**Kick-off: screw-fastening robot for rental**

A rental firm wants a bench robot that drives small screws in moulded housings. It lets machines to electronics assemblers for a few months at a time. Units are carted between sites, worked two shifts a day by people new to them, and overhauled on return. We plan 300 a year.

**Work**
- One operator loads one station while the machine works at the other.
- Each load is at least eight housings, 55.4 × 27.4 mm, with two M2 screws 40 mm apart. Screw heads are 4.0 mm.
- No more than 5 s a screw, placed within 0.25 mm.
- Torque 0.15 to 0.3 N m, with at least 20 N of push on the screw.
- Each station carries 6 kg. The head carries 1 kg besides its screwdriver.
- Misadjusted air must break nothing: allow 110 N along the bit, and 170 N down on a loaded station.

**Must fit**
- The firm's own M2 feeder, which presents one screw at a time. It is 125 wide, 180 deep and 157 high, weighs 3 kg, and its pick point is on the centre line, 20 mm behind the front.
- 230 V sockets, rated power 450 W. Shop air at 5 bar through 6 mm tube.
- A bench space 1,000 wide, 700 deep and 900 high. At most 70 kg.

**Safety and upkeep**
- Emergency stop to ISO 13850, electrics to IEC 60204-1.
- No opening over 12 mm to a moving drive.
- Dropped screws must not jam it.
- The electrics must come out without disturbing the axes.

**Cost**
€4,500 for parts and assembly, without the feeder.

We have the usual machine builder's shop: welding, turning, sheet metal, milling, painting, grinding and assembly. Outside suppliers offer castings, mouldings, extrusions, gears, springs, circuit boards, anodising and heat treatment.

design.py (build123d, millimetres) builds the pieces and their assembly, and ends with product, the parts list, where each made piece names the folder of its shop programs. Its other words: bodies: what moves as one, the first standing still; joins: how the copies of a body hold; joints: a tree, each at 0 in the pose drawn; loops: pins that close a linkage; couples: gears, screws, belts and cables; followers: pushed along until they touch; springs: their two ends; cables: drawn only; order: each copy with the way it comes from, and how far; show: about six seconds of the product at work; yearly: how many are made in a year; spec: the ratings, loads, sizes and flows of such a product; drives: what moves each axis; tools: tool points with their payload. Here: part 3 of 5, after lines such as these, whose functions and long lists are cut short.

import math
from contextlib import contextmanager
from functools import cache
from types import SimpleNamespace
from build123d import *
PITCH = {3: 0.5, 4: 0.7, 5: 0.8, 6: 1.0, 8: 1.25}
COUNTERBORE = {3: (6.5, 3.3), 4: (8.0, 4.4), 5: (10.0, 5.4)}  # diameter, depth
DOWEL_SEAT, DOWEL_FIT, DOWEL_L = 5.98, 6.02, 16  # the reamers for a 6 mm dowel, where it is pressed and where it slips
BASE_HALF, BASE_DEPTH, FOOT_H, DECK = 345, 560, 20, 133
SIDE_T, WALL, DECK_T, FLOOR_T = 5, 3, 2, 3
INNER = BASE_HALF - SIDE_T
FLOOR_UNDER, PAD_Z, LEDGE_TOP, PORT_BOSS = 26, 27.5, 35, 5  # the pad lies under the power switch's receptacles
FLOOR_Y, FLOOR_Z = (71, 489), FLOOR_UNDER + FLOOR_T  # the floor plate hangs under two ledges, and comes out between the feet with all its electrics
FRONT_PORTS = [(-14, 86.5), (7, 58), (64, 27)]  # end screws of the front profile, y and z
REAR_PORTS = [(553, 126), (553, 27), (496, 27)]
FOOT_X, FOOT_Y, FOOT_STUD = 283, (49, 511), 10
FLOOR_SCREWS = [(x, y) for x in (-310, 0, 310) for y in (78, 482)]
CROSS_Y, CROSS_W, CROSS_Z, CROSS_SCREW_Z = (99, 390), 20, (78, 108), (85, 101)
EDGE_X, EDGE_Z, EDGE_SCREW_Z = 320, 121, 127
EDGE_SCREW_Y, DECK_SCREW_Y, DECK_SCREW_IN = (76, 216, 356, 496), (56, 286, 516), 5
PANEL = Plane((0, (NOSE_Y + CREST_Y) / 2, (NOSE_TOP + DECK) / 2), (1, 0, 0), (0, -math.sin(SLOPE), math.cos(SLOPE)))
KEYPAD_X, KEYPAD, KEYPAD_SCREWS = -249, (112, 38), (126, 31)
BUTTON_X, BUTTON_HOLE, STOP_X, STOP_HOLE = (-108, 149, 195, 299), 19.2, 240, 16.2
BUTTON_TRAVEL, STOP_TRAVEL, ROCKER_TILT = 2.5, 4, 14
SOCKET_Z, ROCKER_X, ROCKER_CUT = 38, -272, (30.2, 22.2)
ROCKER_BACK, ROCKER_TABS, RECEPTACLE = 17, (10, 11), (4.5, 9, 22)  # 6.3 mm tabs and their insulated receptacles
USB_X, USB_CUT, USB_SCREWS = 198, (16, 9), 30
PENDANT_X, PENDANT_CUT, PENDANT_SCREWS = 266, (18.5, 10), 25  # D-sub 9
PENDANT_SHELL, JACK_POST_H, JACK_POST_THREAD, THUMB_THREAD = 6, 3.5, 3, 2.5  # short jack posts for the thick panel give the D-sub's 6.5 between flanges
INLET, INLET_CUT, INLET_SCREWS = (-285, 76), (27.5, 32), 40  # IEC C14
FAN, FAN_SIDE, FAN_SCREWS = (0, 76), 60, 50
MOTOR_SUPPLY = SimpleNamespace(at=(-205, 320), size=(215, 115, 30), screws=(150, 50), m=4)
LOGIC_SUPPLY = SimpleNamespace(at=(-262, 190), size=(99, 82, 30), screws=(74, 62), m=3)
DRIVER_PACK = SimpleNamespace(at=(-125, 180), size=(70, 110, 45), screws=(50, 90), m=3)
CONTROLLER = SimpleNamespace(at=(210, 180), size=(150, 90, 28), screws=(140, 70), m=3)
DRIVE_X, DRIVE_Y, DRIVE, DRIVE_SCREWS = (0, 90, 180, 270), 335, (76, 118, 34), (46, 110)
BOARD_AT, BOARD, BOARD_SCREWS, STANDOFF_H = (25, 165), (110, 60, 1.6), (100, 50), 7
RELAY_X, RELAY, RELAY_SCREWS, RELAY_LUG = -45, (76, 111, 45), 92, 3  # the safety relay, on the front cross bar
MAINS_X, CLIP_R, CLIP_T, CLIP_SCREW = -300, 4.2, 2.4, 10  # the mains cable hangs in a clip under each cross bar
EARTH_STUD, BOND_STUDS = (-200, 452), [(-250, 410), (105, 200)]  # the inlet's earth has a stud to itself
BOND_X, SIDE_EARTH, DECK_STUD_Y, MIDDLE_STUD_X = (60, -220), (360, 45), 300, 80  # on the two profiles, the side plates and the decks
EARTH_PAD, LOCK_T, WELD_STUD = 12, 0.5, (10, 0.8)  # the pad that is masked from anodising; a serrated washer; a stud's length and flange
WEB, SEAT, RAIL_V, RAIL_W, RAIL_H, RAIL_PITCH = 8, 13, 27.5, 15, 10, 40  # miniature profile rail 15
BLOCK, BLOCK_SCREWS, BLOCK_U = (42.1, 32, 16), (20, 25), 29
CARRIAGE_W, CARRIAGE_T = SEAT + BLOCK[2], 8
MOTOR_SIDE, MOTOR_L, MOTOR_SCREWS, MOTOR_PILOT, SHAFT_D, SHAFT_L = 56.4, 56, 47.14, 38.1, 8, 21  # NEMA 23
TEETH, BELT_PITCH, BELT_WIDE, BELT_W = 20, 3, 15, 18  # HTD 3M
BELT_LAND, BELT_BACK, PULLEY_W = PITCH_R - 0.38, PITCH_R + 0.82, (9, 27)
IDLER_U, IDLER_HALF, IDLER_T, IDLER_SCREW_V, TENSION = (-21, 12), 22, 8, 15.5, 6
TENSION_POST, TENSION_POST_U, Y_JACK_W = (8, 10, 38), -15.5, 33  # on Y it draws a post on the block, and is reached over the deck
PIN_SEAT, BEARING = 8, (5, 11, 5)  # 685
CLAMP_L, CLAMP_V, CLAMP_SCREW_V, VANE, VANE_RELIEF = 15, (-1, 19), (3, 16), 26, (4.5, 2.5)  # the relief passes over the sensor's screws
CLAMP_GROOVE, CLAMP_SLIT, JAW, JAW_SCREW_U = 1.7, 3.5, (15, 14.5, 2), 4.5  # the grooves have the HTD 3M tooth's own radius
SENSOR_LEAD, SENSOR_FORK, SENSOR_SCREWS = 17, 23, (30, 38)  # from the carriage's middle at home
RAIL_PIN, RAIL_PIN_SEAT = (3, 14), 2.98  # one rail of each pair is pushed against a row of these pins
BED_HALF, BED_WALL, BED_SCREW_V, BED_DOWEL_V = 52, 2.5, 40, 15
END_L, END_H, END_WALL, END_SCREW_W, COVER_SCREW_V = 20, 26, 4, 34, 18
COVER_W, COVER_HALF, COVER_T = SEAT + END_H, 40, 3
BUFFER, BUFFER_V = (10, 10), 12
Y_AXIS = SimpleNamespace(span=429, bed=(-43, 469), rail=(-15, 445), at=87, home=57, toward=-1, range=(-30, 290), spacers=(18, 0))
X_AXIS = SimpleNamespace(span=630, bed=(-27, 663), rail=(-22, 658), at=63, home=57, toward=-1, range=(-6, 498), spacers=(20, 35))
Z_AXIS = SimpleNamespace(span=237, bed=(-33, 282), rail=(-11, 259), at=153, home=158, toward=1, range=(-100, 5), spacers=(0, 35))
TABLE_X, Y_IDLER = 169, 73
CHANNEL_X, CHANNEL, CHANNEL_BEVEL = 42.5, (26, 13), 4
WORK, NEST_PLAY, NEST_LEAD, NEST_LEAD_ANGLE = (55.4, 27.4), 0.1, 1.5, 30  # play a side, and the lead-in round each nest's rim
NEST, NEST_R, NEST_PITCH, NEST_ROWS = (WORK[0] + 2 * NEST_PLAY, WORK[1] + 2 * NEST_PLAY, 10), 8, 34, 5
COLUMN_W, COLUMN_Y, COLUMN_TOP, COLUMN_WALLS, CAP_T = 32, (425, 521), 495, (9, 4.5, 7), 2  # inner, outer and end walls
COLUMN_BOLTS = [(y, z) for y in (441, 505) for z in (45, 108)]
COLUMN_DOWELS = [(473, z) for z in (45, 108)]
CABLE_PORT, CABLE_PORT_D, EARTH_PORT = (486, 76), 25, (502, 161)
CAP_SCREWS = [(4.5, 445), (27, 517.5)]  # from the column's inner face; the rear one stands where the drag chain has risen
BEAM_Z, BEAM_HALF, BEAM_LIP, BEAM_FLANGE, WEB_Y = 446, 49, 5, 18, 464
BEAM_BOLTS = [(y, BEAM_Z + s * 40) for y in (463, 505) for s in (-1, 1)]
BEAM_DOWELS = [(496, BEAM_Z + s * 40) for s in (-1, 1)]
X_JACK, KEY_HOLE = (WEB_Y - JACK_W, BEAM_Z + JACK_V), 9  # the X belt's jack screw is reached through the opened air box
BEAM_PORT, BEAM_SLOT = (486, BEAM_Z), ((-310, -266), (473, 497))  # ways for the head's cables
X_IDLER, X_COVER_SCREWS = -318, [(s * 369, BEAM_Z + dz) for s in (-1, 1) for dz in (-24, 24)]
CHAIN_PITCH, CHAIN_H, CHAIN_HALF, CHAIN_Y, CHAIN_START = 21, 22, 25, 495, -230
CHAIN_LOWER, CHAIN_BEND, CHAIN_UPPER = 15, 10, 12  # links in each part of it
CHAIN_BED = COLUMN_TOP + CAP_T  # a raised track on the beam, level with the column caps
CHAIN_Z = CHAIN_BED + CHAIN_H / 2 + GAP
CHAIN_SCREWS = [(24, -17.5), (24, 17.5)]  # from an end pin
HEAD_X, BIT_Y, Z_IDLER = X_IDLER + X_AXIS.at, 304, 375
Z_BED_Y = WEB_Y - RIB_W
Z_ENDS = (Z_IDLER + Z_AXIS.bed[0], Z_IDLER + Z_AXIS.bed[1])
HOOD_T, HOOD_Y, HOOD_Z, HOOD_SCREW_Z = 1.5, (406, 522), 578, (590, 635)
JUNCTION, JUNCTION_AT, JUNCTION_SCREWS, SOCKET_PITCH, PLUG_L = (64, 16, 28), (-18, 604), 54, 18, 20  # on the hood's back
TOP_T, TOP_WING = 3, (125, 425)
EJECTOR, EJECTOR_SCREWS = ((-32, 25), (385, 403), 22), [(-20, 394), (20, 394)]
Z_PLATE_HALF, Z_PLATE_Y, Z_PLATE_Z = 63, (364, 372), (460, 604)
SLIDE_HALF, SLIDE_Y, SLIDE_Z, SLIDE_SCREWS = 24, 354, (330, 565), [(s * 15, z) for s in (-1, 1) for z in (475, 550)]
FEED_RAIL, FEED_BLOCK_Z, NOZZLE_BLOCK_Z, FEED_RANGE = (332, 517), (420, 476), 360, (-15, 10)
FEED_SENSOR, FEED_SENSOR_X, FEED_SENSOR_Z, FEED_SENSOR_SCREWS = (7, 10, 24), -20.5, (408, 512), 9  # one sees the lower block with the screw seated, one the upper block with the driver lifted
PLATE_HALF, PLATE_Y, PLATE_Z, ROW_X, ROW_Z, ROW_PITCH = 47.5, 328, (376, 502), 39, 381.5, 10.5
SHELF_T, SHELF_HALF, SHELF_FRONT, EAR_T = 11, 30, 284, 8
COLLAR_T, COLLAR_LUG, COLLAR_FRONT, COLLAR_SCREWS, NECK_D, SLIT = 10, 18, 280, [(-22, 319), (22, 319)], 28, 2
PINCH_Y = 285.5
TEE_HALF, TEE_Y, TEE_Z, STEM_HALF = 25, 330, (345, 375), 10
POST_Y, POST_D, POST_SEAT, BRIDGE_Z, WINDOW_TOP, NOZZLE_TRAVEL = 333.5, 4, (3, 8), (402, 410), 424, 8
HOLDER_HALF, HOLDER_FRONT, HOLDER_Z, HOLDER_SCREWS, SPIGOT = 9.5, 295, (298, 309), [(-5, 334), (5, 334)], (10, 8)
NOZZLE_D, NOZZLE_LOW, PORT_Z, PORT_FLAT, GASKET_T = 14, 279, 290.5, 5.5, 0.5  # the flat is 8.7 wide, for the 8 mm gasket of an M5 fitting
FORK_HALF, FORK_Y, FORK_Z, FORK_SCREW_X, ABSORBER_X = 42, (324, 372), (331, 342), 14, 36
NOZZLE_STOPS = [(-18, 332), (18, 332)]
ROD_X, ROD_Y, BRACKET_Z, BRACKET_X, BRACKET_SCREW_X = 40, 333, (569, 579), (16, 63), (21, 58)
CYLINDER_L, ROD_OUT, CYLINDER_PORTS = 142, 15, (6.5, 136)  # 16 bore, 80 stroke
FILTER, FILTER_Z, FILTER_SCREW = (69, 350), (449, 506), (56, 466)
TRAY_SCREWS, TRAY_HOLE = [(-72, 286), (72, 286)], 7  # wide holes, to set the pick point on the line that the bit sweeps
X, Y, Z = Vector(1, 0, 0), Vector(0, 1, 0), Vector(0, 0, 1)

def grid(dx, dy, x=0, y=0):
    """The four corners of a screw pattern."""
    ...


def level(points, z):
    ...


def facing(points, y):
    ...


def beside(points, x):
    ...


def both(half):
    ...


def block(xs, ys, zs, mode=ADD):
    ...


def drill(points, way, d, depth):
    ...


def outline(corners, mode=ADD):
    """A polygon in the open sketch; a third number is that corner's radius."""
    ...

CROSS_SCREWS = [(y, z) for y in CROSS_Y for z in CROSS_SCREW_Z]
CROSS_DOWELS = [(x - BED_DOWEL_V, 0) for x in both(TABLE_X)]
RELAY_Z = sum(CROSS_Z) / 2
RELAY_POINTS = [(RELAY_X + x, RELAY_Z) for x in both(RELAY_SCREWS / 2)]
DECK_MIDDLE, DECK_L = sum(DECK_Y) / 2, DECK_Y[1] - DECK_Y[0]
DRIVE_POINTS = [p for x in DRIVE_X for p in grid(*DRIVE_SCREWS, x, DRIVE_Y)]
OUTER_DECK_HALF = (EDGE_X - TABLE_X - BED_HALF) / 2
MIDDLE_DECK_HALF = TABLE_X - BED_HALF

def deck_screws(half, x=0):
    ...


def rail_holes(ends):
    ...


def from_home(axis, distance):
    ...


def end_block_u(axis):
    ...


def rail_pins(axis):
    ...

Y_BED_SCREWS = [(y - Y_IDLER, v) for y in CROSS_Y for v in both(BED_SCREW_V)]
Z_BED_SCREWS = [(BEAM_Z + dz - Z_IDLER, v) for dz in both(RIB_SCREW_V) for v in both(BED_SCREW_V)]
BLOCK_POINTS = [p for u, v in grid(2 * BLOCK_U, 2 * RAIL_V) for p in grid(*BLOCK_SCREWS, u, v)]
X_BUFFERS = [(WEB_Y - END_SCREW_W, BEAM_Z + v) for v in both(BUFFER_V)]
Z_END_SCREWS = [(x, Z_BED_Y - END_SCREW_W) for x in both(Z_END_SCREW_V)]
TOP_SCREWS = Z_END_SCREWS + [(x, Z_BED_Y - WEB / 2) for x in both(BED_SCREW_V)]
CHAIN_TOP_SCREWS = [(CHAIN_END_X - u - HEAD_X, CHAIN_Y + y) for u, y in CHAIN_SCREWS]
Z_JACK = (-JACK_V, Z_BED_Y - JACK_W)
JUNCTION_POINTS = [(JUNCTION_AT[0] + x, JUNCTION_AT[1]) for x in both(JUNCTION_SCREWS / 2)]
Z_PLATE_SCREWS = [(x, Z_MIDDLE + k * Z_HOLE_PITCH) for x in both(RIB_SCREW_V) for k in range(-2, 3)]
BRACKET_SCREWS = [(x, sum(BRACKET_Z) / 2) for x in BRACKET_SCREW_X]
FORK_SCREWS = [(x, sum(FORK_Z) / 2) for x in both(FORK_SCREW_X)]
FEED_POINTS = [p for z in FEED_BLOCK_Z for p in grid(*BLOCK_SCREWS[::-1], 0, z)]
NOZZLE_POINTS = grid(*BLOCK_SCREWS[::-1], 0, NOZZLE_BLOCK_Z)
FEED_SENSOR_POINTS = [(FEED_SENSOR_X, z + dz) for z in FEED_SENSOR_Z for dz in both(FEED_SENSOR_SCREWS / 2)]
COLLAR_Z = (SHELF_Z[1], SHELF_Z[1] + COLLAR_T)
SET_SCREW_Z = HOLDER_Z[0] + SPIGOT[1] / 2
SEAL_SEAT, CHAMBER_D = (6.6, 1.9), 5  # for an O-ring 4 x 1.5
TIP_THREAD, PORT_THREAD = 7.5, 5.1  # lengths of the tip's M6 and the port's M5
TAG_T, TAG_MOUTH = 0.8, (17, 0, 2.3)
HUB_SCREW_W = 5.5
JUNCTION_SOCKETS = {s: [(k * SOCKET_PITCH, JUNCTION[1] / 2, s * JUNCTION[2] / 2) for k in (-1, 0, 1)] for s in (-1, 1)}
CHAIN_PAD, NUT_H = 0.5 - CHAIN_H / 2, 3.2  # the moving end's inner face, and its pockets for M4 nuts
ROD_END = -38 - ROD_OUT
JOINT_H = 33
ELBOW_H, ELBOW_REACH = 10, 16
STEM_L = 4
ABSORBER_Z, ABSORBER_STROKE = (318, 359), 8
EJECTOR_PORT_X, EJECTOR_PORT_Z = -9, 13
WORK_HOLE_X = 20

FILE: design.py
@cache
def make_workpiece():
    """A small housing that lies in a nest; its two screws are still to be driven."""
    with BuildPart() as work:
        with BuildSketch():
            RectangleRounded(*WORK, NEST_R)
        extrude(amount=NEST[2])
        fillet(work.edges().group_by(Axis.Z)[-1], 2)
        block(both(CHANNEL[0] / 2 - 1), both(WORK[1] / 2), (NEST[2] - CHANNEL[1] + 0.5, 0))
        with BuildSketch(Plane.XZ):
            outline([(-23, NEST[2] - 1), (-17, NEST[2] + 3, 6), (-6, NEST[2] + 1.5, 20), (14, NEST[2] - 1)])
        extrude(amount=8, both=True)
        for d, depth in ((4.2, 5.6), (1.7, 11)):  # the head's seat, 1.6 under the top, and the core hole
            drill([(x, 0, NEST[2] + 4) for x in both(WORK_HOLE_X)], -Z, d, depth)
    return work.part


# ================================================================ The list of pieces

pieces = {}


def made(material, finish, *names, **more):
    for name in names:
        pieces[name] = {"folder": name.lower().replace(" ", "_"), "material": material, "finish": finish, **more}


def bought(name, unit, material, finish, grams, **more):
    pieces[name] = {"bought": unit, "material": material, "finish": finish, "grams": grams, **more}


def threads(male, d, points, way, length, pitch=None):
    return [{"male": male, "d": d, "pitch": pitch or PITCH[d], "from": list(p), "to": list(Vector(p) + way * length)} for p in points]


ORIGIN = [(0, 0, 0)]
made("aluminium 6063-T6", "aluminium", "Front profile", "Rear profile", "Edge bar", "Y bed", "Z bed", "Beam", "Saddle", "X carriage", "Z carriage", "X cover", "Y cover", "Z cover", "Left column", "Right column")
made("aluminium 6061-T6", "aluminium", "Cross bar", "Idler block", "Tension post", "Belt clamp", "Y end block", "Z end block", "Table plate", "Z plate", "Slide base", "Driver plate", "Driver shelf", "Driver clamp", "Nozzle slide", "Nozzle holder", "Stop fork", "Cylinder bracket")
made("aluminium 5052-H32", "aluminium", "Left side plate", "Right side plate", "End plate", "Column cap", "Beam back", "Bottom cap", "Motor hood")
made("aluminium 5052-H32", "#55575a paint", "Top plate")
made("aluminium 6061-T6", "#1c1c1e paint", "Feeder tray", "End stop", "Side stop", "Rear stop")
made("galvanised steel DX51D", "zinc steel", "Floor plate")
made("stainless steel 304", "stainless steel", "Outer deck", "Middle deck", "Belt jaw", "Nozzle spring")
made("steel DC01", "#d6d8dc paint", "Air box", "Air box lid")
made("phenolic laminate", "#e0592b plastic", "Fixture")
made("alloy steel 42CrMo4", "blackened steel", "Idler pin")  # 180 MPa at its shoulder when the motor stalls
made("stainless steel 303", "stainless steel", "Spring post")
made("stainless steel 303", "stainless steel", "Nozzle body", threads=threads(False, 6, [(0, 0, NOZZLE_LOW - HOLDER_Z[0])], Z, TIP_THREAD + 1))
made("stainless steel 303", "stainless steel", "Nozzle tip", threads=threads(True, 6, [(0, 0, 1.5)], Z, TIP_THREAD - 1.5))
made("FR4", "green", "Interface board")

for name, unit in (("Idler bearing inner ring", "BEARING 685"), ("Idler bearing outer ring", "BEARING 685"), ("Idler clip", "DIN6799 4"), ("Post clip", "DIN6799 3.2"), ("Dowel", "ISO2338 6x16"), ("Nozzle seal", "ORING 4x1.5"),
                   ("Rail pin", "ISO2338 3x14"), ("Nut M4", "ISO4032 M4"), ("Clinch nut M3", "CLINCH M3"), ("Earth stud", "STUD M4x12"), ("Standoff", "STANDOFF M3x10")):
    pieces[name] = {"bought": unit}
pieces["Clinch nut M4"] = {"bought": "CLINCH M4", "material": "stainless steel 420", "finish": "stainless steel"}  # the hardened kind, for stainless sheet

bought("Wide washer", "heavy washer M4, DIN 7349", "steel", "blackened steel", 1.2)
bought("Lock washer", "serrated lock washer M4, DIN 6798", "steel", "zinc steel", 0.2)
bought("Small washer", "small washer M4, DIN 433", "steel", "zinc steel", 0.2)
bought("Deck stud", "weld stud M4 x 10, ISO 13918 PT, stainless", "stainless steel 304", "stainless steel", 1, threads=threads(True, 4, [(0, 0, WELD_STUD[1])], Z, WELD_STUD[0] - WELD_STUD[1]))
bought("Cable clip", "nylon P-clip for 6 mm cable", "PA6", "white plastic", 0.6)
bought("Bearing spacer", "bearing spacer sleeve 5.1 x 6.5 x 8", "steel", "ground steel", 0.8)
for length in (18, 20, 35):
    bought(f"Spacer {length}", f"male-female hexagon spacer M4 x {length} + 8, steel, tapped 12 deep", "steel", "zinc steel", round(0.31 * length, 1),
           threads=threads(True, 4, ORIGIN, -Z, 8) + threads(False, 4, [(0, 0, length)], -Z, 12))
GUIDE = "profile rail and carriage miniature 15, standard, cut to length, 4.61 kN"
for name, ends in (("X rail", X_AXIS.rail), ("Y rail", Y_AXIS.rail), ("Z rail", Z_AXIS.rail), ("Feed rail", FEED_RAIL)):
    bought(name, GUIDE, "bearing steel", "ground steel", round(1.06 * (ends[1] - ends[0])))
bought("Rail block", GUIDE, "bearing steel", "ground steel", 59, threads=threads(False, 3, level(grid(*BLOCK_SCREWS), BLOCK[2]), -Z, 4))
STEPPER = "NEMA stepper motor 23, 56 x 56, D shaft 8, 1.2 N m, 2.8 A"
for name, unit in (("Motor", STEPPER), ("Z motor", STEPPER + ", with spring brake 24 V 1.5 N m")):
    bought(name, unit, "laminated steel", "black paint", 480)
    bought(name + " rotor", unit, "steel", "ground steel", 220)
bought("Z motor brake", unit, "steel", "black paint", 320)
bought("Drive pulley", "timing pulley HTD 3M, 20 teeth, 15 mm belt, bore 8", "aluminium 6061", "aluminium", 13, threads=threads(False, 4, [(SHAFT_D / 2, 0, HUB_SCREW_W)], X, 4))
bought("Idler pulley", "idler timing pulley HTD 3M, 20 teeth, 15 mm belt, bore 11", "aluminium 6061", "aluminium", 9)
for name, axis in (("X belt", X_AXIS), ("Y belt", Y_AXIS), ("Z belt", Z_AXIS)):
    length = 2 * axis.span + TEETH * BELT_PITCH
    bought(name, f"timing belt round-tooth 3 mm, 15 wide, endless, {length} long", "rubber", "black rubber", round(0.036 * length), flexible=True)
bought("Home sensor", "slotted optical sensor 24 V, 5 mm slot, NPN", "PC", "black plastic", 4)
bought("Feed sensor", "flat inductive proximity sensor 24 V, 2.5 mm range, NPN", "PBT", "black plastic", 5)
JUNCTION_UNIT = "sensor junction box 24 V 2 A, five keyed M8 ports and one for the trunk, with plugs"
bought("Head junction", JUNCTION_UNIT, "PBT", "black plastic", 40, threads=threads(False, 3, [(x, 0, 0) for x in both(JUNCTION_SCREWS / 2)], Y, 8))
bought("Head plug", JUNCTION_UNIT, "PBT", "black plastic", 4)
bought("Buffer", "polyurethane stop buffer with stud 10 x 10, 90 Shore A, M4 x 10", "rubber", "black rubber", 2, threads=threads(True, 4, ORIGIN, Z, 10))
bought("Foot", "rubber foot with stud 40 x 20, M8 x 10, 75 kg", "rubber", "black rubber", 44, threads=threads(True, 8, ORIGIN, Z, FOOT_STUD))
CHAIN = "drag chain 15 x 40, with end connectors"
bought("Chain link", CHAIN, "PA6", "#2a2a2c plastic", 7)
bought("Chain fixed end", CHAIN, "PA6", "#2a2a2c plastic", 8)
bought("Chain moving end", CHAIN, "PA6", "#2a2a2c plastic", 12)

DRIVER = "electric screwdriver 30 V 48 W, DC motor with planetary gearbox and clutch, 0.1 to 1 N m, 1000 rpm, plug-in cord"
bought("Driver case", DRIVER, "ABS", "#f26a21 plastic", 370)
bought("Driver lever", DRIVER, "ABS", "black plastic", 6)
bought("Driver neck", DRIVER, "steel", "nickel", 70)
bought("Torque nut", DRIVER, "PA6", "black plastic", 8)
bought("Cord guard", DRIVER, "PVC", "black rubber", 14)
bought("Driver spindle", DRIVER, "steel", "ground steel", 20)
bought("Bit", "screwdriver bit, cross 0, 4 mm half-moon shank, 110 long", "tool steel", "ground steel", 9)
bought("Guide bush", "flanged bush, oiled sintered bronze, 4 x 7 x 5, flange 10 x 2", "sintered bronze", "bronze", 1.4)
CYLINDER = "round air cylinder 16 x 80, 121 N at 6 bar"
bought("Cylinder", CYLINDER, "stainless steel 304", "chrome", 100, threads=threads(True, 16, ORIGIN, -Z, 17, 1.5) + threads(False, 5, [(10, 0, z) for z in CYLINDER_PORTS], -X, 5))
bought("Cylinder rod", CYLINDER, "stainless steel", "chrome", 40, threads=threads(True, 6, [(0, 0, ROD_END)], Z, 16))
bought("Cylinder nut", "cylinder nose nut M16 x 1.5", "steel", "zinc steel", 10, threads=threads(False, 16, ORIGIN, Z, 6, 1.5))
bought("Rod nut", "thin lock nut M6", "steel", "zinc steel", 1.4, threads=threads(False, 6, ORIGIN, Z, 3))
bought("Floating joint", "floating joint M6 to M5", "steel", "blackened steel", 24, threads=threads(True, 5, ORIGIN, -Z, 7) + threads(False, 6, [(0, 0, JOINT_H)], -Z, 11))
THROTTLE = "speed controller elbow M5, 6 mm tube"
bought("Throttle", THROTTLE, "PBT", "black plastic", 8, threads=threads(True, 5, ORIGIN, -Z, 3.5) + threads(False, 3, [(0, 0, 16)], -Z, 4))
bought("Throttle collar", THROTTLE, "POM", "#24479c plastic", 0.3)
bought("Throttle knob", THROTTLE, "brass", "nickel", 2, threads=threads(True, 3, [(0, 0, 16)], -Z, 3.5))
bought("Nozzle elbow", "long push-in elbow M5, 6 mm tube", "PBT", "black plastic", 6, threads=threads(True, 5, [(0, 0, -STEM_L)], -Z, 3.5))
bought("Port gasket", "nylon sealing washer for M5 fittings, 5 x 8 x 0.5", "PA6", "white plastic", 0.1)
ABSORBER = "hydraulic shock absorber M8 x 1, 8 mm stroke, with return spring"
bought("Absorber", ABSORBER, "steel", "blackened steel", 12, threads=threads(True, 8, [(0, 0, ABSORBER_Z[0] + 3)], Z, ABSORBER_Z[1] - ABSORBER_Z[0] - 3, 1))
bought("Absorber plunger", ABSORBER, "steel", "blackened steel", 2)
bought("Absorber nut", "thin lock nut M8 x 1, 11 across flats", "steel", "blackened steel", 1.3, threads=threads(False, 8, ORIGIN, Z, 3, 1))
bought("Vacuum filter", "in-line vacuum filter, 6 mm tube, with holder", "PC", "white plastic", 14)
EJECTOR_UNIT = "vacuum ejector for 3.5 bar, 0.7 nozzle, with vacuum switch 24 V"
bought("Ejector", EJECTOR_UNIT, "aluminium", "aluminium", 60)
bought("Ejector collar", EJECTOR_UNIT, "POM", "#24479c plastic", 0.3)
UNION = "push-in bulkhead union, 6 mm tube"
bought("Union", UNION, "brass", "nickel", 14, threads=threads(True, 12, ORIGIN, -Z, 14, 1))
bought("Union collar", UNION, "POM", "#24479c plastic", 0.3)
bought("Union nut", "panel nut M12 x 1", "brass", "nickel", 1.4, threads=threads(False, 12, ORIGIN, Z, 3, 1))
GAUGE = "panel pressure gauge 40, 0 to 10 bar"
bought("Gauge", GAUGE, "steel", "chrome", 60, threads=threads(True, 40, ORIGIN, -Z, 12, 1.5))
bought("Gauge dial", GAUGE, "aluminium", "#dfe8f2 paint", 2)
bought("Gauge needle", GAUGE, "aluminium", "black paint", 0.2)
bought("Gauge ring", "gauge panel ring M40 x 1.5", "PA6", "black plastic", 3, threads=threads(False, 40, ORIGIN, Z, 5, 1.5))
bought("Regulator", "air pressure regulator, 0.5 to 8 bar, panel mount", "aluminium", "black plastic", 160, threads=threads(True, 30, ORIGIN, Z, 9, 1.5))
bought("Regulator nut", "regulator panel nut M30 x 1.5", "POM", "black plastic", 4, threads=threads(False, 30, ORIGIN, Z, 7, 1.5))
bought("Hole plug", "hole plug 10", "PA6", "black plastic", 0.5)
VALVES = "pneumatic solenoid valves 5/2 and 3/2, spring return, 24 V 2.5 W each, plug-in, on one base with a port regulator and a pressure switch"
bought("Valve block", VALVES, "aluminium", "aluminium", 260)
bought("Thrust regulator", VALVES, "aluminium", "aluminium", 35)
bought("Pressure switch", VALVES, "PBT", "grey plastic", 10)

KEYS = "operator keypad with four-digit display, 5 V"
bought("Keypad", KEYS, "ABS", "#9c9fa3 plastic", 70, threads=threads(False, 3, level(grid(*KEYPAD_SCREWS), -WALL), -Z, 6))
bought("Keypad display", KEYS, "PC", "#2a2226 plastic", 1)
bought("Jog key", KEYS, "PET", "#69bfe8 plastic", 0.1)
bought("Program key", KEYS, "PET", "#d9622f plastic", 0.1)
bought("Keypad lens", KEYS, "PC", "#6f7f9c plastic", 0.005)
BUTTON = "metal push button M19, flat, momentary with return spring, 2 NO, 24 V 2 A"
bought("Push button", BUTTON, "stainless steel 304", "#5a5a58 paint", 21, threads=threads(True, 19, ORIGIN, -Z, 16, 1))
bought("Push button cap", BUTTON, "stainless steel 304", "#454544 paint", 4)
bought("Button nut", "panel nut M19 x 1", "brass", "nickel", 4, threads=threads(False, 19, ORIGIN, Z, 3, 1))
STOP = "emergency stop mushroom switch M16, latching, 31 mm head, 2 NC, 24 V 3 A"
bought("Stop button", STOP, "PA6", "#e8b84a plastic", 10, threads=threads(True, 16, ORIGIN, -Z, 10, 1))
bought("Stop button head", STOP, "PA6", "#d81e2c plastic", 6)
bought("Stop button nut", "panel nut M16 x 1", "PA6", "grey plastic", 1.5, threads=threads(False, 16, ORIGIN, Z, 4, 1))
ROCKER = "snap-in mains rocker switch 33 x 25, red, 2-pole, 16 A 230 V"
bought("Power switch", ROCKER, "PA6", "black plastic", 12)
bought("Power switch rocker", ROCKER, "PC", "#a5141e plastic", 4)
bought("Receptacle", "fully insulated spring clip receptacle for a 6.3 mm tab", "PA6", "#24479c plastic", 1)
bought("USB socket", "USB A panel socket", "PBT", "nickel", 12, threads=threads(False, 3, [(x, 0, -WALL) for x in both(USB_SCREWS / 2)], -Z, 6))
POST_X = both(PENDANT_SCREWS / 2)
bought("Pendant socket", "D-sub 9 panel socket", "PBT", "nickel", 8, threads=threads(False, 3, [(x, 0, -WALL) for x in POST_X], -Z, 6))
bought("Jack post", "D-sub jack post M3, 3.5 high", "brass", "nickel", 1, threads=threads(True, 3, ORIGIN, -Z, 8) + threads(False, 2.5, [(0, 0, JACK_POST_H)], -Z, JACK_POST_THREAD, 0.45))
bought("Pendant plug", "D-sub 9 plug with hood and thumb screws", "PVC", "black plastic", 25, threads=threads(True, 2.5, [(x, 0, 0) for x in POST_X], -Z, THUMB_THREAD, 0.45))
bought("Mains inlet", "IEC appliance inlet C14, 10 A 230 V, with slow 4 A fuse and filter", "PA6", "black plastic", 50)
bought("Fan", "axial fan 60 x 60 x 25, 24 V 2 W", "PBT", "black plastic", 55, threads=threads(False, 4, level(grid(FAN_SCREWS, FAN_SCREWS), 0), -Z, 25))
for name, unit, what, finish, grams in (("Motor supply", MOTOR_SUPPLY, "enclosed power supply 230 V to 36 V 350 W, 9.7 A", "aluminium", 760), ("Logic supply", LOGIC_SUPPLY, "enclosed power supply 230 V to 24 V 50 W, 2.2 A", "aluminium", 230),
                                        ("Driver pack", DRIVER_PACK, "screwdriver power pack 230 V to 30 V 60 W, with start input and clutch output", "black paint", 380)):
    bought(name, what, "aluminium", finish, grams, threads=threads(False, unit.m, level(grid(*unit.screws), 0), Z, 6.5))
DRIVE_UNIT, CONTROL_UNIT = "two-phase stepper drive 20 to 50 V, 4.2 A peak", "four-axis motion controller 24 V 10 W"
bought("Stepper drive", DRIVE_UNIT, "aluminium", "black paint", 270)
bought("Drive plug", DRIVE_UNIT, "PA6", "green plastic", 8)
bought("Controller", CONTROL_UNIT, "steel", "grey paint", 420)

bought("Controller plug", CONTROL_UNIT, "PA6", "green plastic", 26)
bought("Safety relay", "two-channel safety relay 24 V 4 W, force-guided, monitored reset, 3 instant and 2 off-delayed NO, 230 V 5 A", "PC", "#e8c21a plastic", 320)
bought("Earth tag", "crimp ring terminal M4, 1.5 to 2.5 mm2", "copper", "tin", 1)
bought("Grommet", "rubber grommet 7 x 12 x 2", "rubber", "black rubber", 0.6)
bought("Cable bush", "rubber cable bush 4 x 10 x 9", "rubber", "black rubber", 1.8)
bought("Box bush", "rubber cable bush 6 x 10 x 6.5", "rubber", "black rubber", 1.5)
bought("Port bush", "rubber cable bush 22 x 25 x 14", "rubber", "black rubber", 2.8)
bought("Beam bush", "rubber cable bush 22 x 25 x 9", "rubber", "black rubber", 2.2)

FEEDER = "rotary screw feeder for M2, 24 V 6 W, with counter and ready output"
bought("Feeder", FEEDER, "steel", "white paint", 2350)
bought("Feeder cheek", FEEDER, "steel", "#1c1c1e paint", 220)
bought("Feeder foot", FEEDER, "PA6", "black plastic", 1.5)
bought("Feeder lid", FEEDER, "PC", "#55565a plastic", 30)
bought("Feeder track", FEEDER, "stainless steel", "stainless steel", 140)
bought("Feeder counter", FEEDER, "PET", "#2f7fc4 plastic", 10)
bought("Feeder display", FEEDER, "PC", "#55504e plastic", 2)
bought("Feeder key", FEEDER, "PET", "white plastic", 0.03)
bought("Feeder lens", FEEDER, "PC", "#f2e9b8 plastic", 0.007)
bought("Feeder sensor", FEEDER, "PC", "#2f6fb8 plastic", 1)
bought("Workpiece", "customer's moulded housing", "ABS", "#2c2d30 plastic", 12, prop=True)


# ================================================================ Places, bodies and the order of assembly

places, bodies, joins, joints, couples, drives = {}, {"frame": []}, [], [], [], []
order = []
open_steps = [order]
HERE = Location()


def place(piece, at=HERE, body="frame"):
    places.setdefault(piece, []).append(at)
    copy = f"{piece}-{len(places[piece])}"
    bodies.setdefault(body, []).append(copy)
    return copy


def turn(frame, way):
    """A direction of the frame, in the product's axes."""
    return Vector(*(round(c, 6) for c in (frame * Pos(way)).position - frame.position))


def put(way, travel, *copies):
    """With no travel, the way is a path of several moves."""
    move = {"path": way} if travel is None else {"from": list(way), "travel": travel}
    open_steps[-1].append({"put": list(copies), **(move if open_steps[-1] else {})})
    return copies[0]


def way_in(*moves):
    """The last step comes by several moves, given from its place outward."""
    open_steps[-1][-1] = {"put": open_steps[-1][-1]["put"], "path": list(moves)}


def fit(piece, at, way, travel, body="frame"):
    return put(way, travel, place(piece, at, body))


@contextmanager
def group(name, way, travel):
    """What is built aside, and then goes in as one."""
    open_steps.append([])
    yield
    steps = open_steps.pop()
    open_steps[-1].append({"group": name, "steps": steps})
    put(way, travel, "@" + name)


def seat(point, way, frame=HERE):
    """A place whose z points along the way."""
    return frame * Plane(point, z_dir=way).location


def fit_all(piece, points, way, travel, body="frame", frame=HERE, back=False):
    copies = [place(piece, seat(p, way, frame), body) for p in points]
    put(turn(frame, -way if back else way), travel, *copies)
    return copies


def screws(kind, m, length, points, way, body="frame", frame=HERE, room=1):
    """Screws whose heads bear at the points and look along the way. Set screws, and all that ride on an axis, go in with medium threadlocker."""
    piece = f"{kind} screw M{m}x{length}"
    pieces[piece] = {"bought": {"Cap": "ISO4762", "Button": "ISO7380", "Sunk": "ISO10642", "Set": "ISO4026"}[kind] + f" M{m}x{length}", "finish": "blackened steel" if kind == "Set" else "stainless steel"}
    return fit_all(piece, points, way, length + room, body, frame)


def point(frame, *xyz):
    return list((frame * Pos(*xyz)).position)


def dowels(points, way, into, body="frame", frame=HERE, piece="Dowel"):
    """Pins that are pressed into a piece, and stand from the points along the way."""
    joins.extend([pin, into, "press"] for pin in fit_all(piece, points, way, 20, body, frame))


def earth_point(at, length, body="frame"):
    """A ring tag on a bare pad of an anodised piece; the serrated washer between them bites into both. Gives the tag's place."""
    tag = at * Pos(0, 0, LOCK_T)
    fit("Lock washer", at, turn(at, Z), 10, body)
    fit("Earth tag", tag, turn(at, Z), 10, body)
    screws("Button", 4, length, [(0, 0, TAG_T)], Z, body, tag)
    return tag


def stud_tags(at, *angles):
    """Ring tags on an earth stud, under a serrated washer and a nut. Gives their places."""
    tags = [at * Pos(0, 0, k * TAG_T) * Rot(0, 0, angle) for k, angle in enumerate(angles)]
    for piece, spot in [*(("Earth tag", tag) for tag in tags), ("Lock washer", tags[-1] * Pos(0, 0, TAG_T)), ("Nut M4", tags[-1] * Pos(0, 0, TAG_T + LOCK_T))]:
        fit(piece, spot, turn(at, Z), 12)
    return tags


# Belts: the jack screw sets 35 N a run (the free run sounds 25 Hz on X, 36 on Y, 66 on Z); then the idler block's two screws are tightened.
#        That keeps the slack side tight at the rated 63 N, and puts 70 N on a motor shaft that bears 75.
# Motors: on 36 V they give the rated 0.6 N m up to 800 rpm; the peak is their 1.2 N m at rest. A loaded table at 4 m/s2 asks 45 N.
def belt_axis(name, bed, frame, axis, letter, carrier, fixed, moving, speed):
    """Rails, motor, idler, belt, sensor and carriage on a bed that is in place."""
    u, v, w = (turn(frame, way) for way in (X, Y, Z))
    motor = "Z motor" if letter == "Z" else "Motor"
    dowels(level(rail_pins(axis), SEAT + 2 - RAIL_PIN[1]), Z, bed, fixed, frame, "Rail pin")  # the other rail is tightened as the carriage runs along it
    put(w, 40, *[place(letter + " rail", frame * Pos(sum(axis.rail) / 2, y, SEAT), fixed) for y in both(RAIL_V)])
    screws("Cap", 3, 12, [(x, y, SEAT + RAIL_H - 4.5) for x in rail_holes(axis.rail) for y in both(RAIL_V)], Z, fixed, frame)
    put(-u, axis.at - axis.bed[0] + 55, *[place("Rail block", frame * Pos(x, y, SEAT), moving) for x, y in grid(2 * BLOCK_U, 2 * RAIL_V, axis.at)])
    flange = frame * Pos(axis.span, 0, 0)
    with group(name + " motor", -w, 40):
        case, rotor = place(motor, flange, fixed), place(motor + " rotor", flange, name + " rotor")
        put(w, 0, case, rotor, *([place("Z motor brake", flange, fixed)] if letter == "Z" else []))
        pulley = fit("Drive pulley", flange, w, 30, name + " rotor")
        screws("Set", 4, 4, [(SHAFT_D / 2 + 3.5, 0, HUB_SCREW_W)], X, name + " rotor", flange)
    screws("Cap", 5, 12, level(grid(MOTOR_SCREWS, MOTOR_SCREWS), -5), -Z, fixed, flange)
    with group(name + " tensioner", -w, 50):
        plate, pin = fit("Idler block", frame, w, 0, fixed), fit("Idler pin", frame, w, 15, fixed)
        if letter == "Y":
            fit("Tension post", frame * Pos(TENSION_POST_U, 0, 0), w, 40, fixed)
            screws("Cap", 4, 16, [(TENSION_POST_U, 0, -IDLER_T)], -Z, fixed, frame)
    fit_all("Small washer", [(0, y, WEB) for y in both(IDLER_SCREW_V)], Z, 30, fixed, frame)
    screws("Cap", 4, 16, [(0, y, WEB + 0.5) for y in both(IDLER_SCREW_V)], Z, fixed, frame)
    homeward = Rot(0, 0, 180 if axis.toward > 0 else 0)
    fit("Home sensor", frame * Pos(axis.home, 0, 0) * homeward, w, 30, fixed)
    screws("Button", 3, 8, [(from_home(axis, x), 0, WEB + 2) for x in SENSOR_SCREWS], Z, fixed, frame)
    middle, heads = frame * Pos(axis.at, 0, 0), CARRIAGE_W + CARRIAGE_T - COUNTERBORE[3][1]
    with group(name + " belt", w, 40):  # clamped on the bench and hooked over the drive pulley; the idler goes on its pin in the belt's loop, with its block slid in
        clamp = fit("Belt clamp", middle * homeward, w, 0, moving)
        belt = fit(letter + " belt", frame, -w, 20, fixed)
        fit("Belt jaw", middle * homeward * Pos(0, BELT_BACK, BELT_W) * Rot(-90, 0, 0), -w, 20, moving)
        screws("Set", 3, 6, [(x, BELT_BACK + JAW[2] + 6, BELT_W) for x in both(JAW_SCREW_U)], Y, moving, middle * homeward)
        with group(name + " idler", w, 40):
            idler = fit("Idler pulley", frame, w, 0, name + " idler")
            for z, way in ((PULLEY_W[0], -w), (PULLEY_W[1] - BEARING[2], w)):
                inner, outer = place("Idler bearing inner ring", frame * Pos(0, 0, z), fixed), place("Idler bearing outer ring", frame * Pos(0, 0, z), name + " idler")
                put(way, 10, inner, outer)
                joins.append([outer, idler, "press"])
                if z == PULLEY_W[0]:
                    fit("Bearing spacer", frame * Pos(0, 0, z + BEARING[2]), w, 20, fixed)
    fit("Idler clip", frame * Pos(0, 0, PULLEY_W[1] + 0.05) * Rot(0, 0, 180), u, 12, fixed)
    fit(carrier, middle, w, 40, moving)
    screws("Cap", 3, 8, level(BLOCK_POINTS, heads), Z, moving, middle)
    screws("Cap", 3, 10, [(0, y, heads) for y in CLAMP_SCREW_V], Z, moving, middle * homeward)
    joins.append([pin, plate, "press"])
    joints.extend([{"name": name, "type": "slide", "on": fixed, "moves": moving, "at": point(middle, 0, 0, CARRIAGE_W), "axis": list(u), "range": list(axis.range)},
                   {"name": name + " rotor", "type": "hinge", "on": fixed, "moves": name + " rotor", "at": point(flange, 0, 0, 0), "axis": list(w)},
                   {"name": name + " idler", "type": "hinge", "on": fixed, "moves": name + " idler", "at": point(frame, 0, 0, BELT_W), "axis": list(w)}])
    couples.extend([{"follows": name + " rotor", "drive": name, "ratio": axis.toward * 360 / (TEETH * BELT_PITCH), "between": [clamp, pulley], "belt": belt},
                    {"follows": name + " idler", "drive": name + " rotor", "between": [idler, pulley], "belt": belt}])
    drives.append({"joint": name, "by": [case, rotor], "rated": 63, "peak": 125, "speed": speed, "brake": letter == "Z"})  # 0.6 and 1.2 N m at the pulley's radius


def buffers(points, way, spacer, body="frame", frame=HERE):
    """Buffers that look along the way, on their spacers if they have any."""
    if spacer:
        fit_all(f"Spacer {spacer}", points, way, 10, body, frame)
    fit_all("Buffer", [Vector(p) + way * spacer for p in points], -way, 12, body, frame, back=True)


def end_blocks(name, piece, frame, axis, body):
    for end, u, angle, spacer in zip(("near", "far"), end_block_u(axis), (0, 180), axis.spacers):
        at = frame * Pos(u, 0, 0) * Rot(0, 0, angle)
        with group(f"{name} {end} end", turn(frame, Z), 40):
            fit(piece, at, Z, 0, body)
            buffers([(END_L / 2, v, END_SCREW_W) for v in both(BUFFER_V)], X, spacer, body, at)
        screws("Cap", 4, 30, [(0, v, COVER_W - COUNTERBORE[4][1]) for v in both(RAIL_V)], Z, body, at)


def panel_part(piece, at, nut, thick, high, *parts):
    """A part that goes through a panel from the front, and its nut behind."""
    way = turn(at, Z)
    put(way, 35, place(piece, at), *[place(p, at * shift) for p, shift in parts])
    fit(nut, at * Pos(0, 0, -thick - high), -way, 30)


def switch(name, case, key, at, kind, axis, travel):
    """A switch that goes into the panel from the front; its key moves along or about its own axis."""
    put(turn(at, Z), 35, place(case, at), place(key, at, name))
    joints.append({"name": name, "type": kind, "on": "frame", "moves": name, "at": point(at, 0, 0, 0), "axis": list(turn(at, axis)), "range": [0, travel]})


def clinch(piece, points, way, sheet, back=False):
    """Self-clinching parts, pressed into a sheet."""
    joins.extend([copy, sheet, "press"] for copy in fit_all(piece, points, way, 14 if back else 4, back=back))


def upright(x, y, z):
    """A place on a face that looks at the viewer."""
    return Plane((x, y, z), (1, 0, 0), (0, -1, 0)).location


# ---- Front profile with the operator's controls
fit("Front profile", HERE, Z, 0)
keypad = PANEL.location * Pos(KEYPAD_X, 0, 0)
put(-PANEL.z_dir, 30, place("Keypad", keypad), place("Keypad display", keypad * Pos(-33, 6.5, 0.2)), place("Keypad lens", keypad * Pos(42, 11, 0.2)),
    *[place("Jog key", keypad * Pos(x, y, 0.2)) for x, y in ((0, 8), (0, -4), (13, 2), (13, -10), (26, 8), (26, -4))],
    *[place("Program key", keypad * Pos(x, y, 0.2)) for x, y in ((-45, -9), (-33, -9), (-21, -9), (42, 2), (42, -10))])
screws("Sunk", 3, 8, level(grid(*KEYPAD_SCREWS), 0), Z, frame=keypad)
for name, x in zip(("start left", "reset", "pause", "start right"), BUTTON_X):
    switch(name, "Push button", "Push button cap", PANEL.location * Pos(x, 0, 0), "slide", -Z, BUTTON_TRAVEL)
    fit("Button nut", PANEL.location * Pos(x, 0, -WALL - 3), -PANEL.z_dir, 30)
switch("emergency stop", "Stop button", "Stop button head", PANEL.location * Pos(STOP_X, 0, 0), "slide", -Z, STOP_TRAVEL)
fit("Stop button nut", PANEL.location * Pos(STOP_X, 0, -WALL - 4), -PANEL.z_dir, 30)
switch("power", "Power switch", "Power switch rocker", upright(ROCKER_X, 0, SOCKET_Z), "hinge", Y, ROCKER_TILT)
fit("USB socket", upright(USB_X, 0, SOCKET_Z), Y, 8)
screws("Button", 3, 8, [(USB_X + x, 0, SOCKET_Z) for x in both(USB_SCREWS / 2)], -Y)
fit("Pendant socket", upright(PENDANT_X, 0, SOCKET_Z), Y, 8)
fit_all("Jack post", [(PENDANT_X + x, 0, SOCKET_Z) for x in POST_X], -Y, 10)
joins.append(["Power switch-1", "Front profile-1", "snap"])
receptacles = [place("Receptacle", upright(x, ROCKER_BACK, z)) for x, z in grid(*ROCKER_TABS, ROCKER_X, SOCKET_Z)]
put(Y, 12, *receptacles)
joins += [[receptacle, "Power switch-1", "clamp"] for receptacle in receptacles]

# ---- Base frame
with group("rear wall", Y, 30):
    fit("Rear profile", HERE, Y, 0)
    fit("Mains inlet", Plane((INLET[0], BASE_DEPTH, INLET[1]), (-1, 0, 0), (0, 1, 0)).location, Y, 45)
    screws("Button", 3, 8, [(INLET[0] + x, BASE_DEPTH + 3, INLET[1]) for x in both(INLET_SCREWS / 2)], Y)
    fit("Fan", Plane((FAN[0], BASE_DEPTH - WALL, FAN[1]), (-1, 0, 0), (0, 1, 0)).location, -Y, 40)
    screws("Button", 4, 12, facing(grid(FAN_SCREWS, FAN_SCREWS, *FAN), BASE_DEPTH), Y)
SIDE_TAGS = []
for side, piece in ((-1, "Left side plate"), (1, "Right side plate")):
    fit(piece, Pos(side * INNER, 0, 0), side * X, 20)
    screws("Sunk", 4, 16, beside(FRONT_PORTS + REAR_PORTS, side * BASE_HALF), side * X)
    SIDE_TAGS.append(earth_point(Plane((side * INNER, *SIDE_EARTH), -side * Y, -side * X).location, 6))
fit_all("Foot", [(x, y, FOOT_H) for x in both(FOOT_X) for y in FOOT_Y], Z, 25, back=True)
PROFILE_TAGS = [earth_point(Pos(x, y, PAD_Z) * Rot(0, 0, angle), 8) for x, y, angle in zip(BOND_X, FOOT_Y, (0, 180))]

with group("electrics", -Z, 60):
    floor = fit("Floor plate", Pos(0, 0, FLOOR_UNDER), Z, 0)
    clinch("Standoff", level(grid(*BOARD_SCREWS, *BOARD_AT), FLOOR_UNDER), Z, floor, back=True)
    clinch("Earth stud", level([EARTH_STUD, *BOND_STUDS], FLOOR_UNDER), Z, floor, back=True)
    for piece, unit in (("Motor supply", MOTOR_SUPPLY), ("Logic supply", LOGIC_SUPPLY), ("Driver pack", DRIVER_PACK)):
        fit(piece, Pos(*unit.at, FLOOR_Z), Z, 20)
        screws("Button", unit.m, 2 * unit.m, level(grid(*unit.screws, *unit.at), FLOOR_UNDER), -Z)
    for piece, plug, at, half in [("Stepper drive", "Drive plug", Pos(x, DRIVE_Y, FLOOR_Z), DRIVE[1] / 2 - 12) for x in DRIVE_X] + [("Controller", "Controller plug", Pos(*CONTROLLER.at, FLOOR_Z), CONTROLLER.size[1] / 2)]:
        put(Z, 20, place(piece, at), *[place(plug, at * Rot(0, 0, angle) * Pos(0, -half, 0)) for angle in (0, 180)])
    screws("Button", 3, 6, level(DRIVE_POINTS + grid(*CONTROLLER.screws, *CONTROLLER.at), FLOOR_Z + 3), Z)
    fit("Interface board", Pos(*BOARD_AT, FLOOR_Z + STANDOFF_H), Z, 20)
    screws("Button", 3, 6, level(grid(*BOARD_SCREWS, *BOARD_AT), FLOOR_Z + STANDOFF_H + BOARD[2]), Z)
    EARTH_TAG, = stud_tags(Pos(*EARTH_STUD, FLOOR_Z), 180)
    LEFT_BONDS = stud_tags(Pos(*BOND_STUDS[0], FLOOR_Z), 180, 45, 120, -10)  # to the left side plate, the rear profile, the left table and the left deck
    RIGHT_BONDS = stud_tags(Pos(*BOND_STUDS[1], FLOOR_Z), 60, -110, 120, -60)  # to the right side plate, the front profile, the middle and the right deck
screws("Button", 4, 10, level(FLOOR_SCREWS, FLOOR_UNDER), -Z)
RELAY_AT = Pos(RELAY_X, CROSS_Y[0] + CROSS_W / 2, RELAY_Z)
for name, y in zip(("front", "rear"), CROSS_Y):
    with group(name + " cross bar", Z, 70):
        at = Pos(0, y, 0)
        dowels(level(CROSS_DOWELS, CROSS_Z[1] - DOWEL_L / 2), Z, fit("Cross bar", at, Z, 0), frame=at)
        fit("Cable clip", Pos(MAINS_X, y, CROSS_Z[0]), -Z, 10)
        screws("Button", 4, 10, [(MAINS_X + CLIP_SCREW, y, CROSS_Z[0] - CLIP_T)], -Z)
        if name == "front":
            fit("Safety relay", RELAY_AT, Y, 10)
            screws("Button", 4, 10, facing(RELAY_POINTS, CROSS_W / 2 + RELAY_LUG), Y, frame=at)
for side in (-1, 1):
    screws("Sunk", 5, 16, beside(CROSS_SCREWS, side * BASE_HALF), side * X)
    fit("Edge bar", Pos(side * INNER, DECK_MIDDLE, 0) * Rot(0, 0, 90 - 90 * side), Z, 30)
    screws("Sunk", 4, 12, [(side * BASE_HALF, y, EDGE_SCREW_Z) for y in EDGE_SCREW_Y], side * X)


# ---- Bridge: the left column, the beam with the X drive on its dowels, then the right column
def set_column(side, piece, spacer):
    with group(piece.lower(), side * X, 60):
        dowels(beside(COLUMN_DOWELS, side * (INNER + DOWEL_L)), -side * X, fit(piece, Pos(side * BASE_HALF, 0, 0), X, 0))
        buffers(beside(X_BUFFERS, side * BASE_HALF), -side * X, spacer)
    for pair in (COLUMN_BOLTS[:2], COLUMN_BOLTS[2:]):
        screws("Cap", 6, 16, beside(pair, side * INNER), -side * X)
        way_in([-side * 50, 0, 0], [0, 0, DECK], [0, COLUMN_Y[1] - COLUMN_Y[0], 0])


def bolt_beam(side):
    screws("Cap", 6, 20, beside(BEAM_BOLTS, side * (BASE_HALF + COLUMN_WALLS[0])), side * X)
    fit("Column cap", Pos(side * BASE_HALF, 0, COLUMN_TOP + CAP_T / 2) * Rot(0, 90 - 90 * side, 0), Z, 20)
    screws("Button", 3, 8, [(side * (BASE_HALF + x), y, COLUMN_TOP + CAP_T) for x, y in CAP_SCREWS], Z)


X_FRAME = Plane((X_IDLER, WEB_Y, BEAM_Z), (1, 0, 0), (0, -1, 0)).location
set_column(-1, "Left column", X_AXIS.spacers[0])
fit("Cable bush", seat((-BASE_HALF, *EARTH_PORT), X), X, 15)
fit("Port bush", seat((-INNER, *CABLE_PORT), X), X, 35)
fit("Beam bush", seat((-BASE_HALF, *BEAM_PORT), X), X, 14)
with group("beam", X, 45):
    beam = fit("Beam", X_FRAME, Z, 0)
    for side in (-1, 1):
        dowels(beside(BEAM_DOWELS, side * (BASE_HALF - DOWEL_L / 2)), side * X, beam)
    belt_axis("x", beam, X_FRAME, X_AXIS, "X", "X carriage", "frame", "x carriage", 800)
bolt_beam(-1)
set_column(1, "Right column", X_AXIS.spacers[1])
bolt_beam(1)
screws("Cap", 4, 25, beside([X_JACK], -BASE_HALF - COLUMN_WALLS[0]), -X, room=25)
fit("X cover", upright(0, COLUMN_Y[0], BEAM_Z), -Y, 30)
screws("Button", 3, 8, facing(X_COVER_SCREWS, COLUMN_Y[0] - COVER_T), -Y)
fit("Beam back", upright(0, COLUMN_Y[1], 0), Y, 30)
screws("Button", 3, 8, facing(X_COVER_SCREWS, COLUMN_Y[1] + CAP_T), Y)

# ---- Y modules and the deck
Y_FRAMES = {name: Plane((side * TABLE_X, Y_IDLER, CROSS_Z[1]), (0, 1, 0), (0, 0, 1)).location for name, side in (("y1", -1), ("y2", 1))}
TABLES = {"y1": "left table", "y2": "right table"}
for name, frame in Y_FRAMES.items():
    with group(name + " module", Z, 100):
        belt_axis(name, fit("Y bed", frame, Z, 0), frame, Y_AXIS, "Y", "Saddle", "frame", TABLES[name], 800)
        end_blocks(name, "Y end block", frame, Y_AXIS, "frame")
        screws("Sunk", 4, 35, [(Y_AXIS.bed[0], 0, Y_JACK_W)], -X, frame=frame)  # the jack screw, behind the front end plate
    screws("Cap", 5, 16, level(Y_BED_SCREWS, WEB), Z, frame=frame)
DECK_PATH = [[0, 0, 3], [0, 190, 0], [0, 0, WELD_STUD[0]], [0, BASE_DEPTH - 190, 0]]  # out from under the saddles, and over the rear profile


def lay_deck(name, piece, x, half, stud_x, angle):
    """A deck sheet with an earth stud welded under it. Gives its tag's place."""
    with group(name + " deck", DECK_PATH, None):
        deck, stud = fit(piece, Pos(x, 0, DECK - DECK_T), Z, 0), Pos(stud_x, DECK_STUD_Y, DECK - DECK_T) * Rot(0, 180, 0)
        joins.append([fit("Deck stud", stud, -Z, 5), deck, "weld"])
        if name == "middle":
            clinch("Clinch nut M4", level(TRAY_SCREWS, DECK - DECK_T), -Z, deck)
        tag, = stud_tags(stud * Pos(0, 0, WELD_STUD[1]), angle)
    for y in DECK_SCREW_Y:
        screws("Button", 3, 6, level([p for p in deck_screws(half, x) if p[1] == y], DECK), Z)
    return tag


OUTER_X = EDGE_X - OUTER_DECK_HALF
DECK_TAGS = [lay_deck("left", "Outer deck", -OUTER_X, OUTER_DECK_HALF, -OUTER_X, 90), lay_deck("right", "Outer deck", OUTER_X, OUTER_DECK_HALF, OUTER_X, -90),
             lay_deck("middle", "Middle deck", 0, MIDDLE_DECK_HALF, MIDDLE_STUD_X, -90)]

# ---- Z module
HEAD = Pos(HEAD_X, 0, 0)
Z_FRAME = Plane((HEAD_X, Z_BED_Y, Z_IDLER), (0, 0, 1), (0, -1, 0)).location
z_bed = fit("Z bed", Z_FRAME, -Y, 30, "x carriage")
screws("Cap", 5, 16, level(Z_BED_SCREWS, WEB), Z, "x carriage", Z_FRAME)
belt_axis("z", z_bed, Z_FRAME, Z_AXIS, "Z", "Z carriage", "x carriage", "z carriage", 500)
end_blocks("z", "Z end block", Z_FRAME, Z_AXIS, "x carriage")
fit("Bottom cap", Pos(HEAD_X, 0, Z_ENDS[0]), -Z, 20, "x carriage")
screws("Button", 4, 10, level(Z_END_SCREWS, Z_ENDS[0] - TOP_T), -Z, "x carriage", HEAD)
screws("Cap", 4, 25, level([Z_JACK], Z_ENDS[0] - TOP_T), -Z, "x carriage", HEAD)
fit("Z cover", Z_FRAME * Pos(0, 0, COVER_W), -Y, 30, "x carriage")
screws("Button", 3, 8, [(u, v, COVER_W + COVER_T) for u in end_block_u(Z_AXIS) for v in both(COVER_SCREW_V)], Z, "x carriage", Z_FRAME)
HEAD_BOX = HEAD * Pos(JUNCTION_AT[0], HOOD_Y[1], JUNCTION_AT[1])
with group("hood", Y, 125):
    fit("Motor hood", HEAD, Y, 0, "x carriage")
    put(Y, 10, place("Head junction", HEAD_BOX, "x carriage"), *[place("Head plug", seat(p, s * Z, HEAD_BOX), "x carriage") for s, sockets in JUNCTION_SOCKETS.items() for p in sockets])
    screws("Button", 3, 8, facing(JUNCTION_POINTS, HOOD_Y[1] - HOOD_T), -Y, "x carriage", HEAD)
for side in (-1, 1):
    screws("Button", 4, 8, [(side * (BED_HALF + HOOD_T), Z_BED_Y - WEB / 2, z) for z in HOOD_SCREW_Z], side * X, "x carriage", HEAD)

# ---- Drag chain: each link's heading, counted from the fixed end
HEADINGS = [0] * CHAIN_LOWER + [180 * (k + 0.5) / CHAIN_BEND for k in range(CHAIN_BEND)] + [180] * CHAIN_UPPER
LINKS = [Pos(CHAIN_START, CHAIN_Y, CHAIN_Z)]
for heading in HEADINGS[1:] + [180]:
    LINKS.append(Pos((LINKS[-1] * Pos(CHAIN_PITCH, 0, 0)).position) * Rot(0, -heading, 0))
LINK_BODIES = ["frame" if k < CHAIN_LOWER else f"chain link {k}" for k in range(len(HEADINGS))]
for link in [place("Chain fixed end", LINKS[0] * Pos(-CHAIN_PITCH, 0, 0)), *[place("Chain link", at, body) for at, body in zip(LINKS, LINK_BODIES)], place("Chain moving end", LINKS[-1], "x carriage")]:
    order.append({"put": [link], "in_place": "opened"})  # its cheeks snap over the last link's pins
put(-Z, 6, *[place("Nut M4", LINKS[-1] * Pos(u, y, CHAIN_PAD - NUT_H), "x carriage") for u, y in CHAIN_SCREWS])

screws("Button", 4, 8, [(CHAIN_START - u, CHAIN_Y + y, CHAIN_BED + 2.5) for u, y in CHAIN_SCREWS], Z)


def chain_bend(k, x):
    """The angle at pin k when the carriage has run by x: the bend rolls on at half its speed."""
    first = CHAIN_LOWER + x / (2 * CHAIN_PITCH)
    return 180 / CHAIN_BEND * max(0, min(k + 0.5, first + CHAIN_BEND) - max(k - 0.5, first))


CHAIN_PINS = range(CHAIN_LOWER, len(HEADINGS))
joints += [{"name": f"chain pin {k}", "type": "hinge", "on": LINK_BODIES[k - 1], "moves": LINK_BODIES[k], "at": point(LINKS[k], 0, 0, 0), "axis": [0, -1, 0], "range": [(-5 if k > CHAIN_LOWER else -1) - chain_bend(k, 0), 31 - chain_bend(k, 0)], "limp": True} for k in CHAIN_PINS]

top = Pos(HEAD_X, 0, Z_ENDS[1] + TOP_T)
fit("Top plate", Pos(HEAD_X, 0, Z_ENDS[1]), Z, 20, "x carriage")
screws("Button", 4, 10, level(TOP_SCREWS, 0), Z, "x carriage", top)
screws("Button", 4, 10, level(CHAIN_TOP_SCREWS, 0), Z, "x carriage", top)
SUCTION_PORT, JET_PORT = (EJECTOR_PORT_X, EJECTOR[1][0] - 3, EJECTOR_PORT_Z), (EJECTOR[0][0] - 3, sum(EJECTOR[1]) / 2, EJECTOR_PORT_Z)
put(Z, 20, place("Ejector", top, "x carriage"), *[place("Ejector collar", seat(p, way, top), "x carriage") for p, way in ((SUCTION_PORT, -Y), (JET_PORT, -X))])
screws("Button", 3, 30, level(EJECTOR_SCREWS, EJECTOR[2]), Z, "x carriage", top)

# ---- Z plate, feed slide and nozzle slide
BIT = Pos(HEAD_X, BIT_Y, 0)
fit("Z plate", HEAD, -Y, 30, "z carriage")
screws("Cap", 5, 12, facing(Z_PLATE_SCREWS, Z_PLATE_Y[0] + COUNTERBORE[5][1]), -Y, "z carriage", HEAD)
with group("slide base", -Y, 30):
    fit("Slide base", HEAD, -Y, 0, "z carriage")
    on_rail = lambda z: Plane((HEAD_X, SLIDE_Y, z), (0, 0, 1), (0, -1, 0)).location
    fit("Feed rail", on_rail(sum(FEED_RAIL) / 2), -Y, 20, "z carriage")
    screws("Cap", 3, 12, [(0, SLIDE_Y - RAIL_H + 4.5, z) for z in rail_holes(FEED_RAIL)], -Y, "z carriage", HEAD)
    put(-Y, 20, *[place("Feed sensor", HEAD * Pos(FEED_SENSOR_X, SLIDE_Y, z), "z carriage") for z in FEED_SENSOR_Z])
    screws("Button", 3, 16, facing(FEED_SENSOR_POINTS, SLIDE_Y - FEED_SENSOR[1]), -Y, "z carriage", HEAD)
    fit("Stop fork", HEAD, -Z, 60, "z carriage")
    screws("Button", 5, 16, facing(FORK_SCREWS, FORK_Y[1]), Y, "z carriage", HEAD)
screws("Cap", 5, 12, facing(SLIDE_SCREWS, SLIDE_Y + COUNTERBORE[5][1]), -Y, "z carriage", HEAD)
# The nozzle lands on two screws, which set how far the bit comes out of it
STOP_TIP = TEE_Z[0] - (FEED_RANGE[1] - NOZZLE_TRAVEL)
nozzle_stop, _ = screws("Cap", 4, 40, level(NOZZLE_STOPS, STOP_TIP - 40), -Z, "z carriage", HEAD)
ABSORBERS = ("left absorber", "right absorber")
for name, x in zip(ABSORBERS, both(ABSORBER_X)):
    at = HEAD * Pos(x, ROD_Y, 0)
    put(Z, 30, place("Absorber", at, "z carriage"), place("Absorber plunger", at, name))
    joints.append({"name": name, "type": "slide", "on": "z carriage", "moves": name, "at": point(at, 0, 0, ABSORBER_Z[1]), "axis": [0, 0, -1], "range": [0, ABSORBER_STROKE]})
    fit("Absorber nut", at * Pos(0, 0, FORK_Z[1]), Z, 35, "z carriage")
    fit("Absorber nut", at * Pos(0, 0, FORK_Z[0] - 3), -Z, 16, "z carriage")
put(Z, 190, place("Rail block", on_rail(NOZZLE_BLOCK_Z), "nozzle slide"), *[place("Rail block", on_rail(z), "driver slide") for z in FEED_BLOCK_Z])
with group("slides", -Y, 30):
    post = HEAD * Pos(0, POST_Y, TEE_Z[1])
    fit("Nozzle slide", HEAD, -Y, 0, "nozzle slide")
    fit("Spring post", post, Z, 12, "nozzle slide")
    fit("Nozzle spring", post, Z, 40, "nozzle slide")
    fit("Driver plate", HEAD, Z, 45, "driver slide")
    fit("Post clip", HEAD * Pos(0, POST_Y, BRIDGE_Z[1]) * Rot(0, 0, 90), -Y, 12, "nozzle slide")
screws("Cap", 3, 10, facing(FEED_POINTS, PLATE_Y + COUNTERBORE[3][1]), -Y, "driver slide", HEAD)
screws("Cap", 3, 8, facing(NOZZLE_POINTS, TEE_Y + COUNTERBORE[3][1]), -Y, "nozzle slide", HEAD)

shoulder = HEAD * Pos(ROD_X, ROD_Y, BRACKET_Z[1])
THROTTLES = [shoulder * Plane((10, 0, z), (0, 0, 1), (1, 0, 0)).location for z in CYLINDER_PORTS]
with group("cylinder", Z, 110):
    fit("Cylinder bracket", HEAD, Z, 0, "z carriage")
    put(Z, 60, place("Cylinder", shoulder, "z carriage"), place("Cylinder rod", shoulder, "driver slide"))
    fit("Cylinder nut", HEAD * Pos(ROD_X, ROD_Y, BRACKET_Z[0] - 6), -Z, 50, "z carriage")
    fit("Rod nut", HEAD * Pos(ROD_X, ROD_Y, PLATE_Z[1] + JOINT_H), -Z, 15, "driver slide")
    fit("Floating joint", HEAD * Pos(ROD_X, ROD_Y, PLATE_Z[1]), -Z, 15, "driver slide")
screws("Cap", 4, 16, facing(BRACKET_SCREWS, Z_PLATE_Y[0] - EAR_T), -Y, "z carriage", HEAD)
for at in THROTTLES:
    put(X, 10, place("Throttle", at, "z carriage"), place("Throttle knob", at, "z carriage"), place("Throttle collar", seat((ELBOW_REACH, 0, ELBOW_H), X, at), "z carriage"))
fit("Vacuum filter", HEAD, -Y, 60, "z carriage")
screws("Button", 3, 8, facing([FILTER_SCREW], Z_PLATE_Y[0] - 3), -Y, "z carriage", HEAD)

# ---- Driver and nozzle
fit("Driver shelf", HEAD, -Y, 30, "driver slide")
screws("Cap", 4, 16, [(x, PLATE_Y - EAR_T, ROW_Z) for x in both(ROW_X)], -Y, "driver slide", HEAD)
fit("Driver clamp", HEAD, -Y, 60, "driver slide")
screws("Cap", 4, 16, level(COLLAR_SCREWS, COLLAR_Z[1] - COUNTERBORE[4][1]), Z, "driver slide", HEAD)
put(Z, 60, *[place(piece, BIT, "driver slide") for piece in ("Driver case", "Driver lever", "Driver neck", "Torque nut", "Cord guard")], place("Driver spindle", BIT, "spindle"))
screws("Cap", 4, 30, [(COLLAR_LUG, PINCH_Y, sum(COLLAR_Z) / 2)], X, "driver slide", HEAD)
fit("Bit", BIT, -Z, 30, "spindle")
ELBOW = BIT * Plane((PORT_FLAT + GASKET_T + STEM_L, 0, PORT_Z), (0, 0, 1), (1, 0, 0)).location
with group("nozzle", -Z, 55):  # it is threaded over the bit, which centres it by its bush before the holder's screws are tightened
    fit("Nozzle holder", HEAD, Z, 0, "nozzle slide")
    fit("Guide bush", BIT * Pos(0, 0, HOLDER_Z[1]), Z, 10, "nozzle slide")
    fit("Nozzle seal", BIT * Pos(0, 0, HOLDER_Z[0] + SPIGOT[1] - SEAL_SEAT[1] / 2), -Z, 15, "nozzle slide")
    fit("Nozzle body", BIT * Pos(0, 0, HOLDER_Z[0]), -Z, 15, "nozzle slide")
    screws("Set", 3, 4, [(-SPIGOT[0] / 2 - 3.985, 0, SET_SCREW_Z)], -X, "nozzle slide", BIT)
    fit("Nozzle tip", BIT * Pos(0, 0, NOZZLE_LOW), -Z, 10, "nozzle slide")
screws("Cap", 3, 16, level(HOLDER_SCREWS, HOLDER_Z[0]), -Z, "nozzle slide", HEAD)
fit("Port gasket", ELBOW * Pos(0, 0, -STEM_L - GASKET_T), X, 10, "nozzle slide")
fit("Nozzle elbow", ELBOW, X, 10, "nozzle slide")
joins += [["Spring post-1", "Nozzle slide-1", "press"], ["Guide bush-1", "Nozzle holder-1", "press"], ["Driver neck-1", "Driver clamp-1", "clamp"],
          ["Bit-1", "Driver spindle-1", "snap"]]  # the chuck's ball latch, which a sleeve lets go
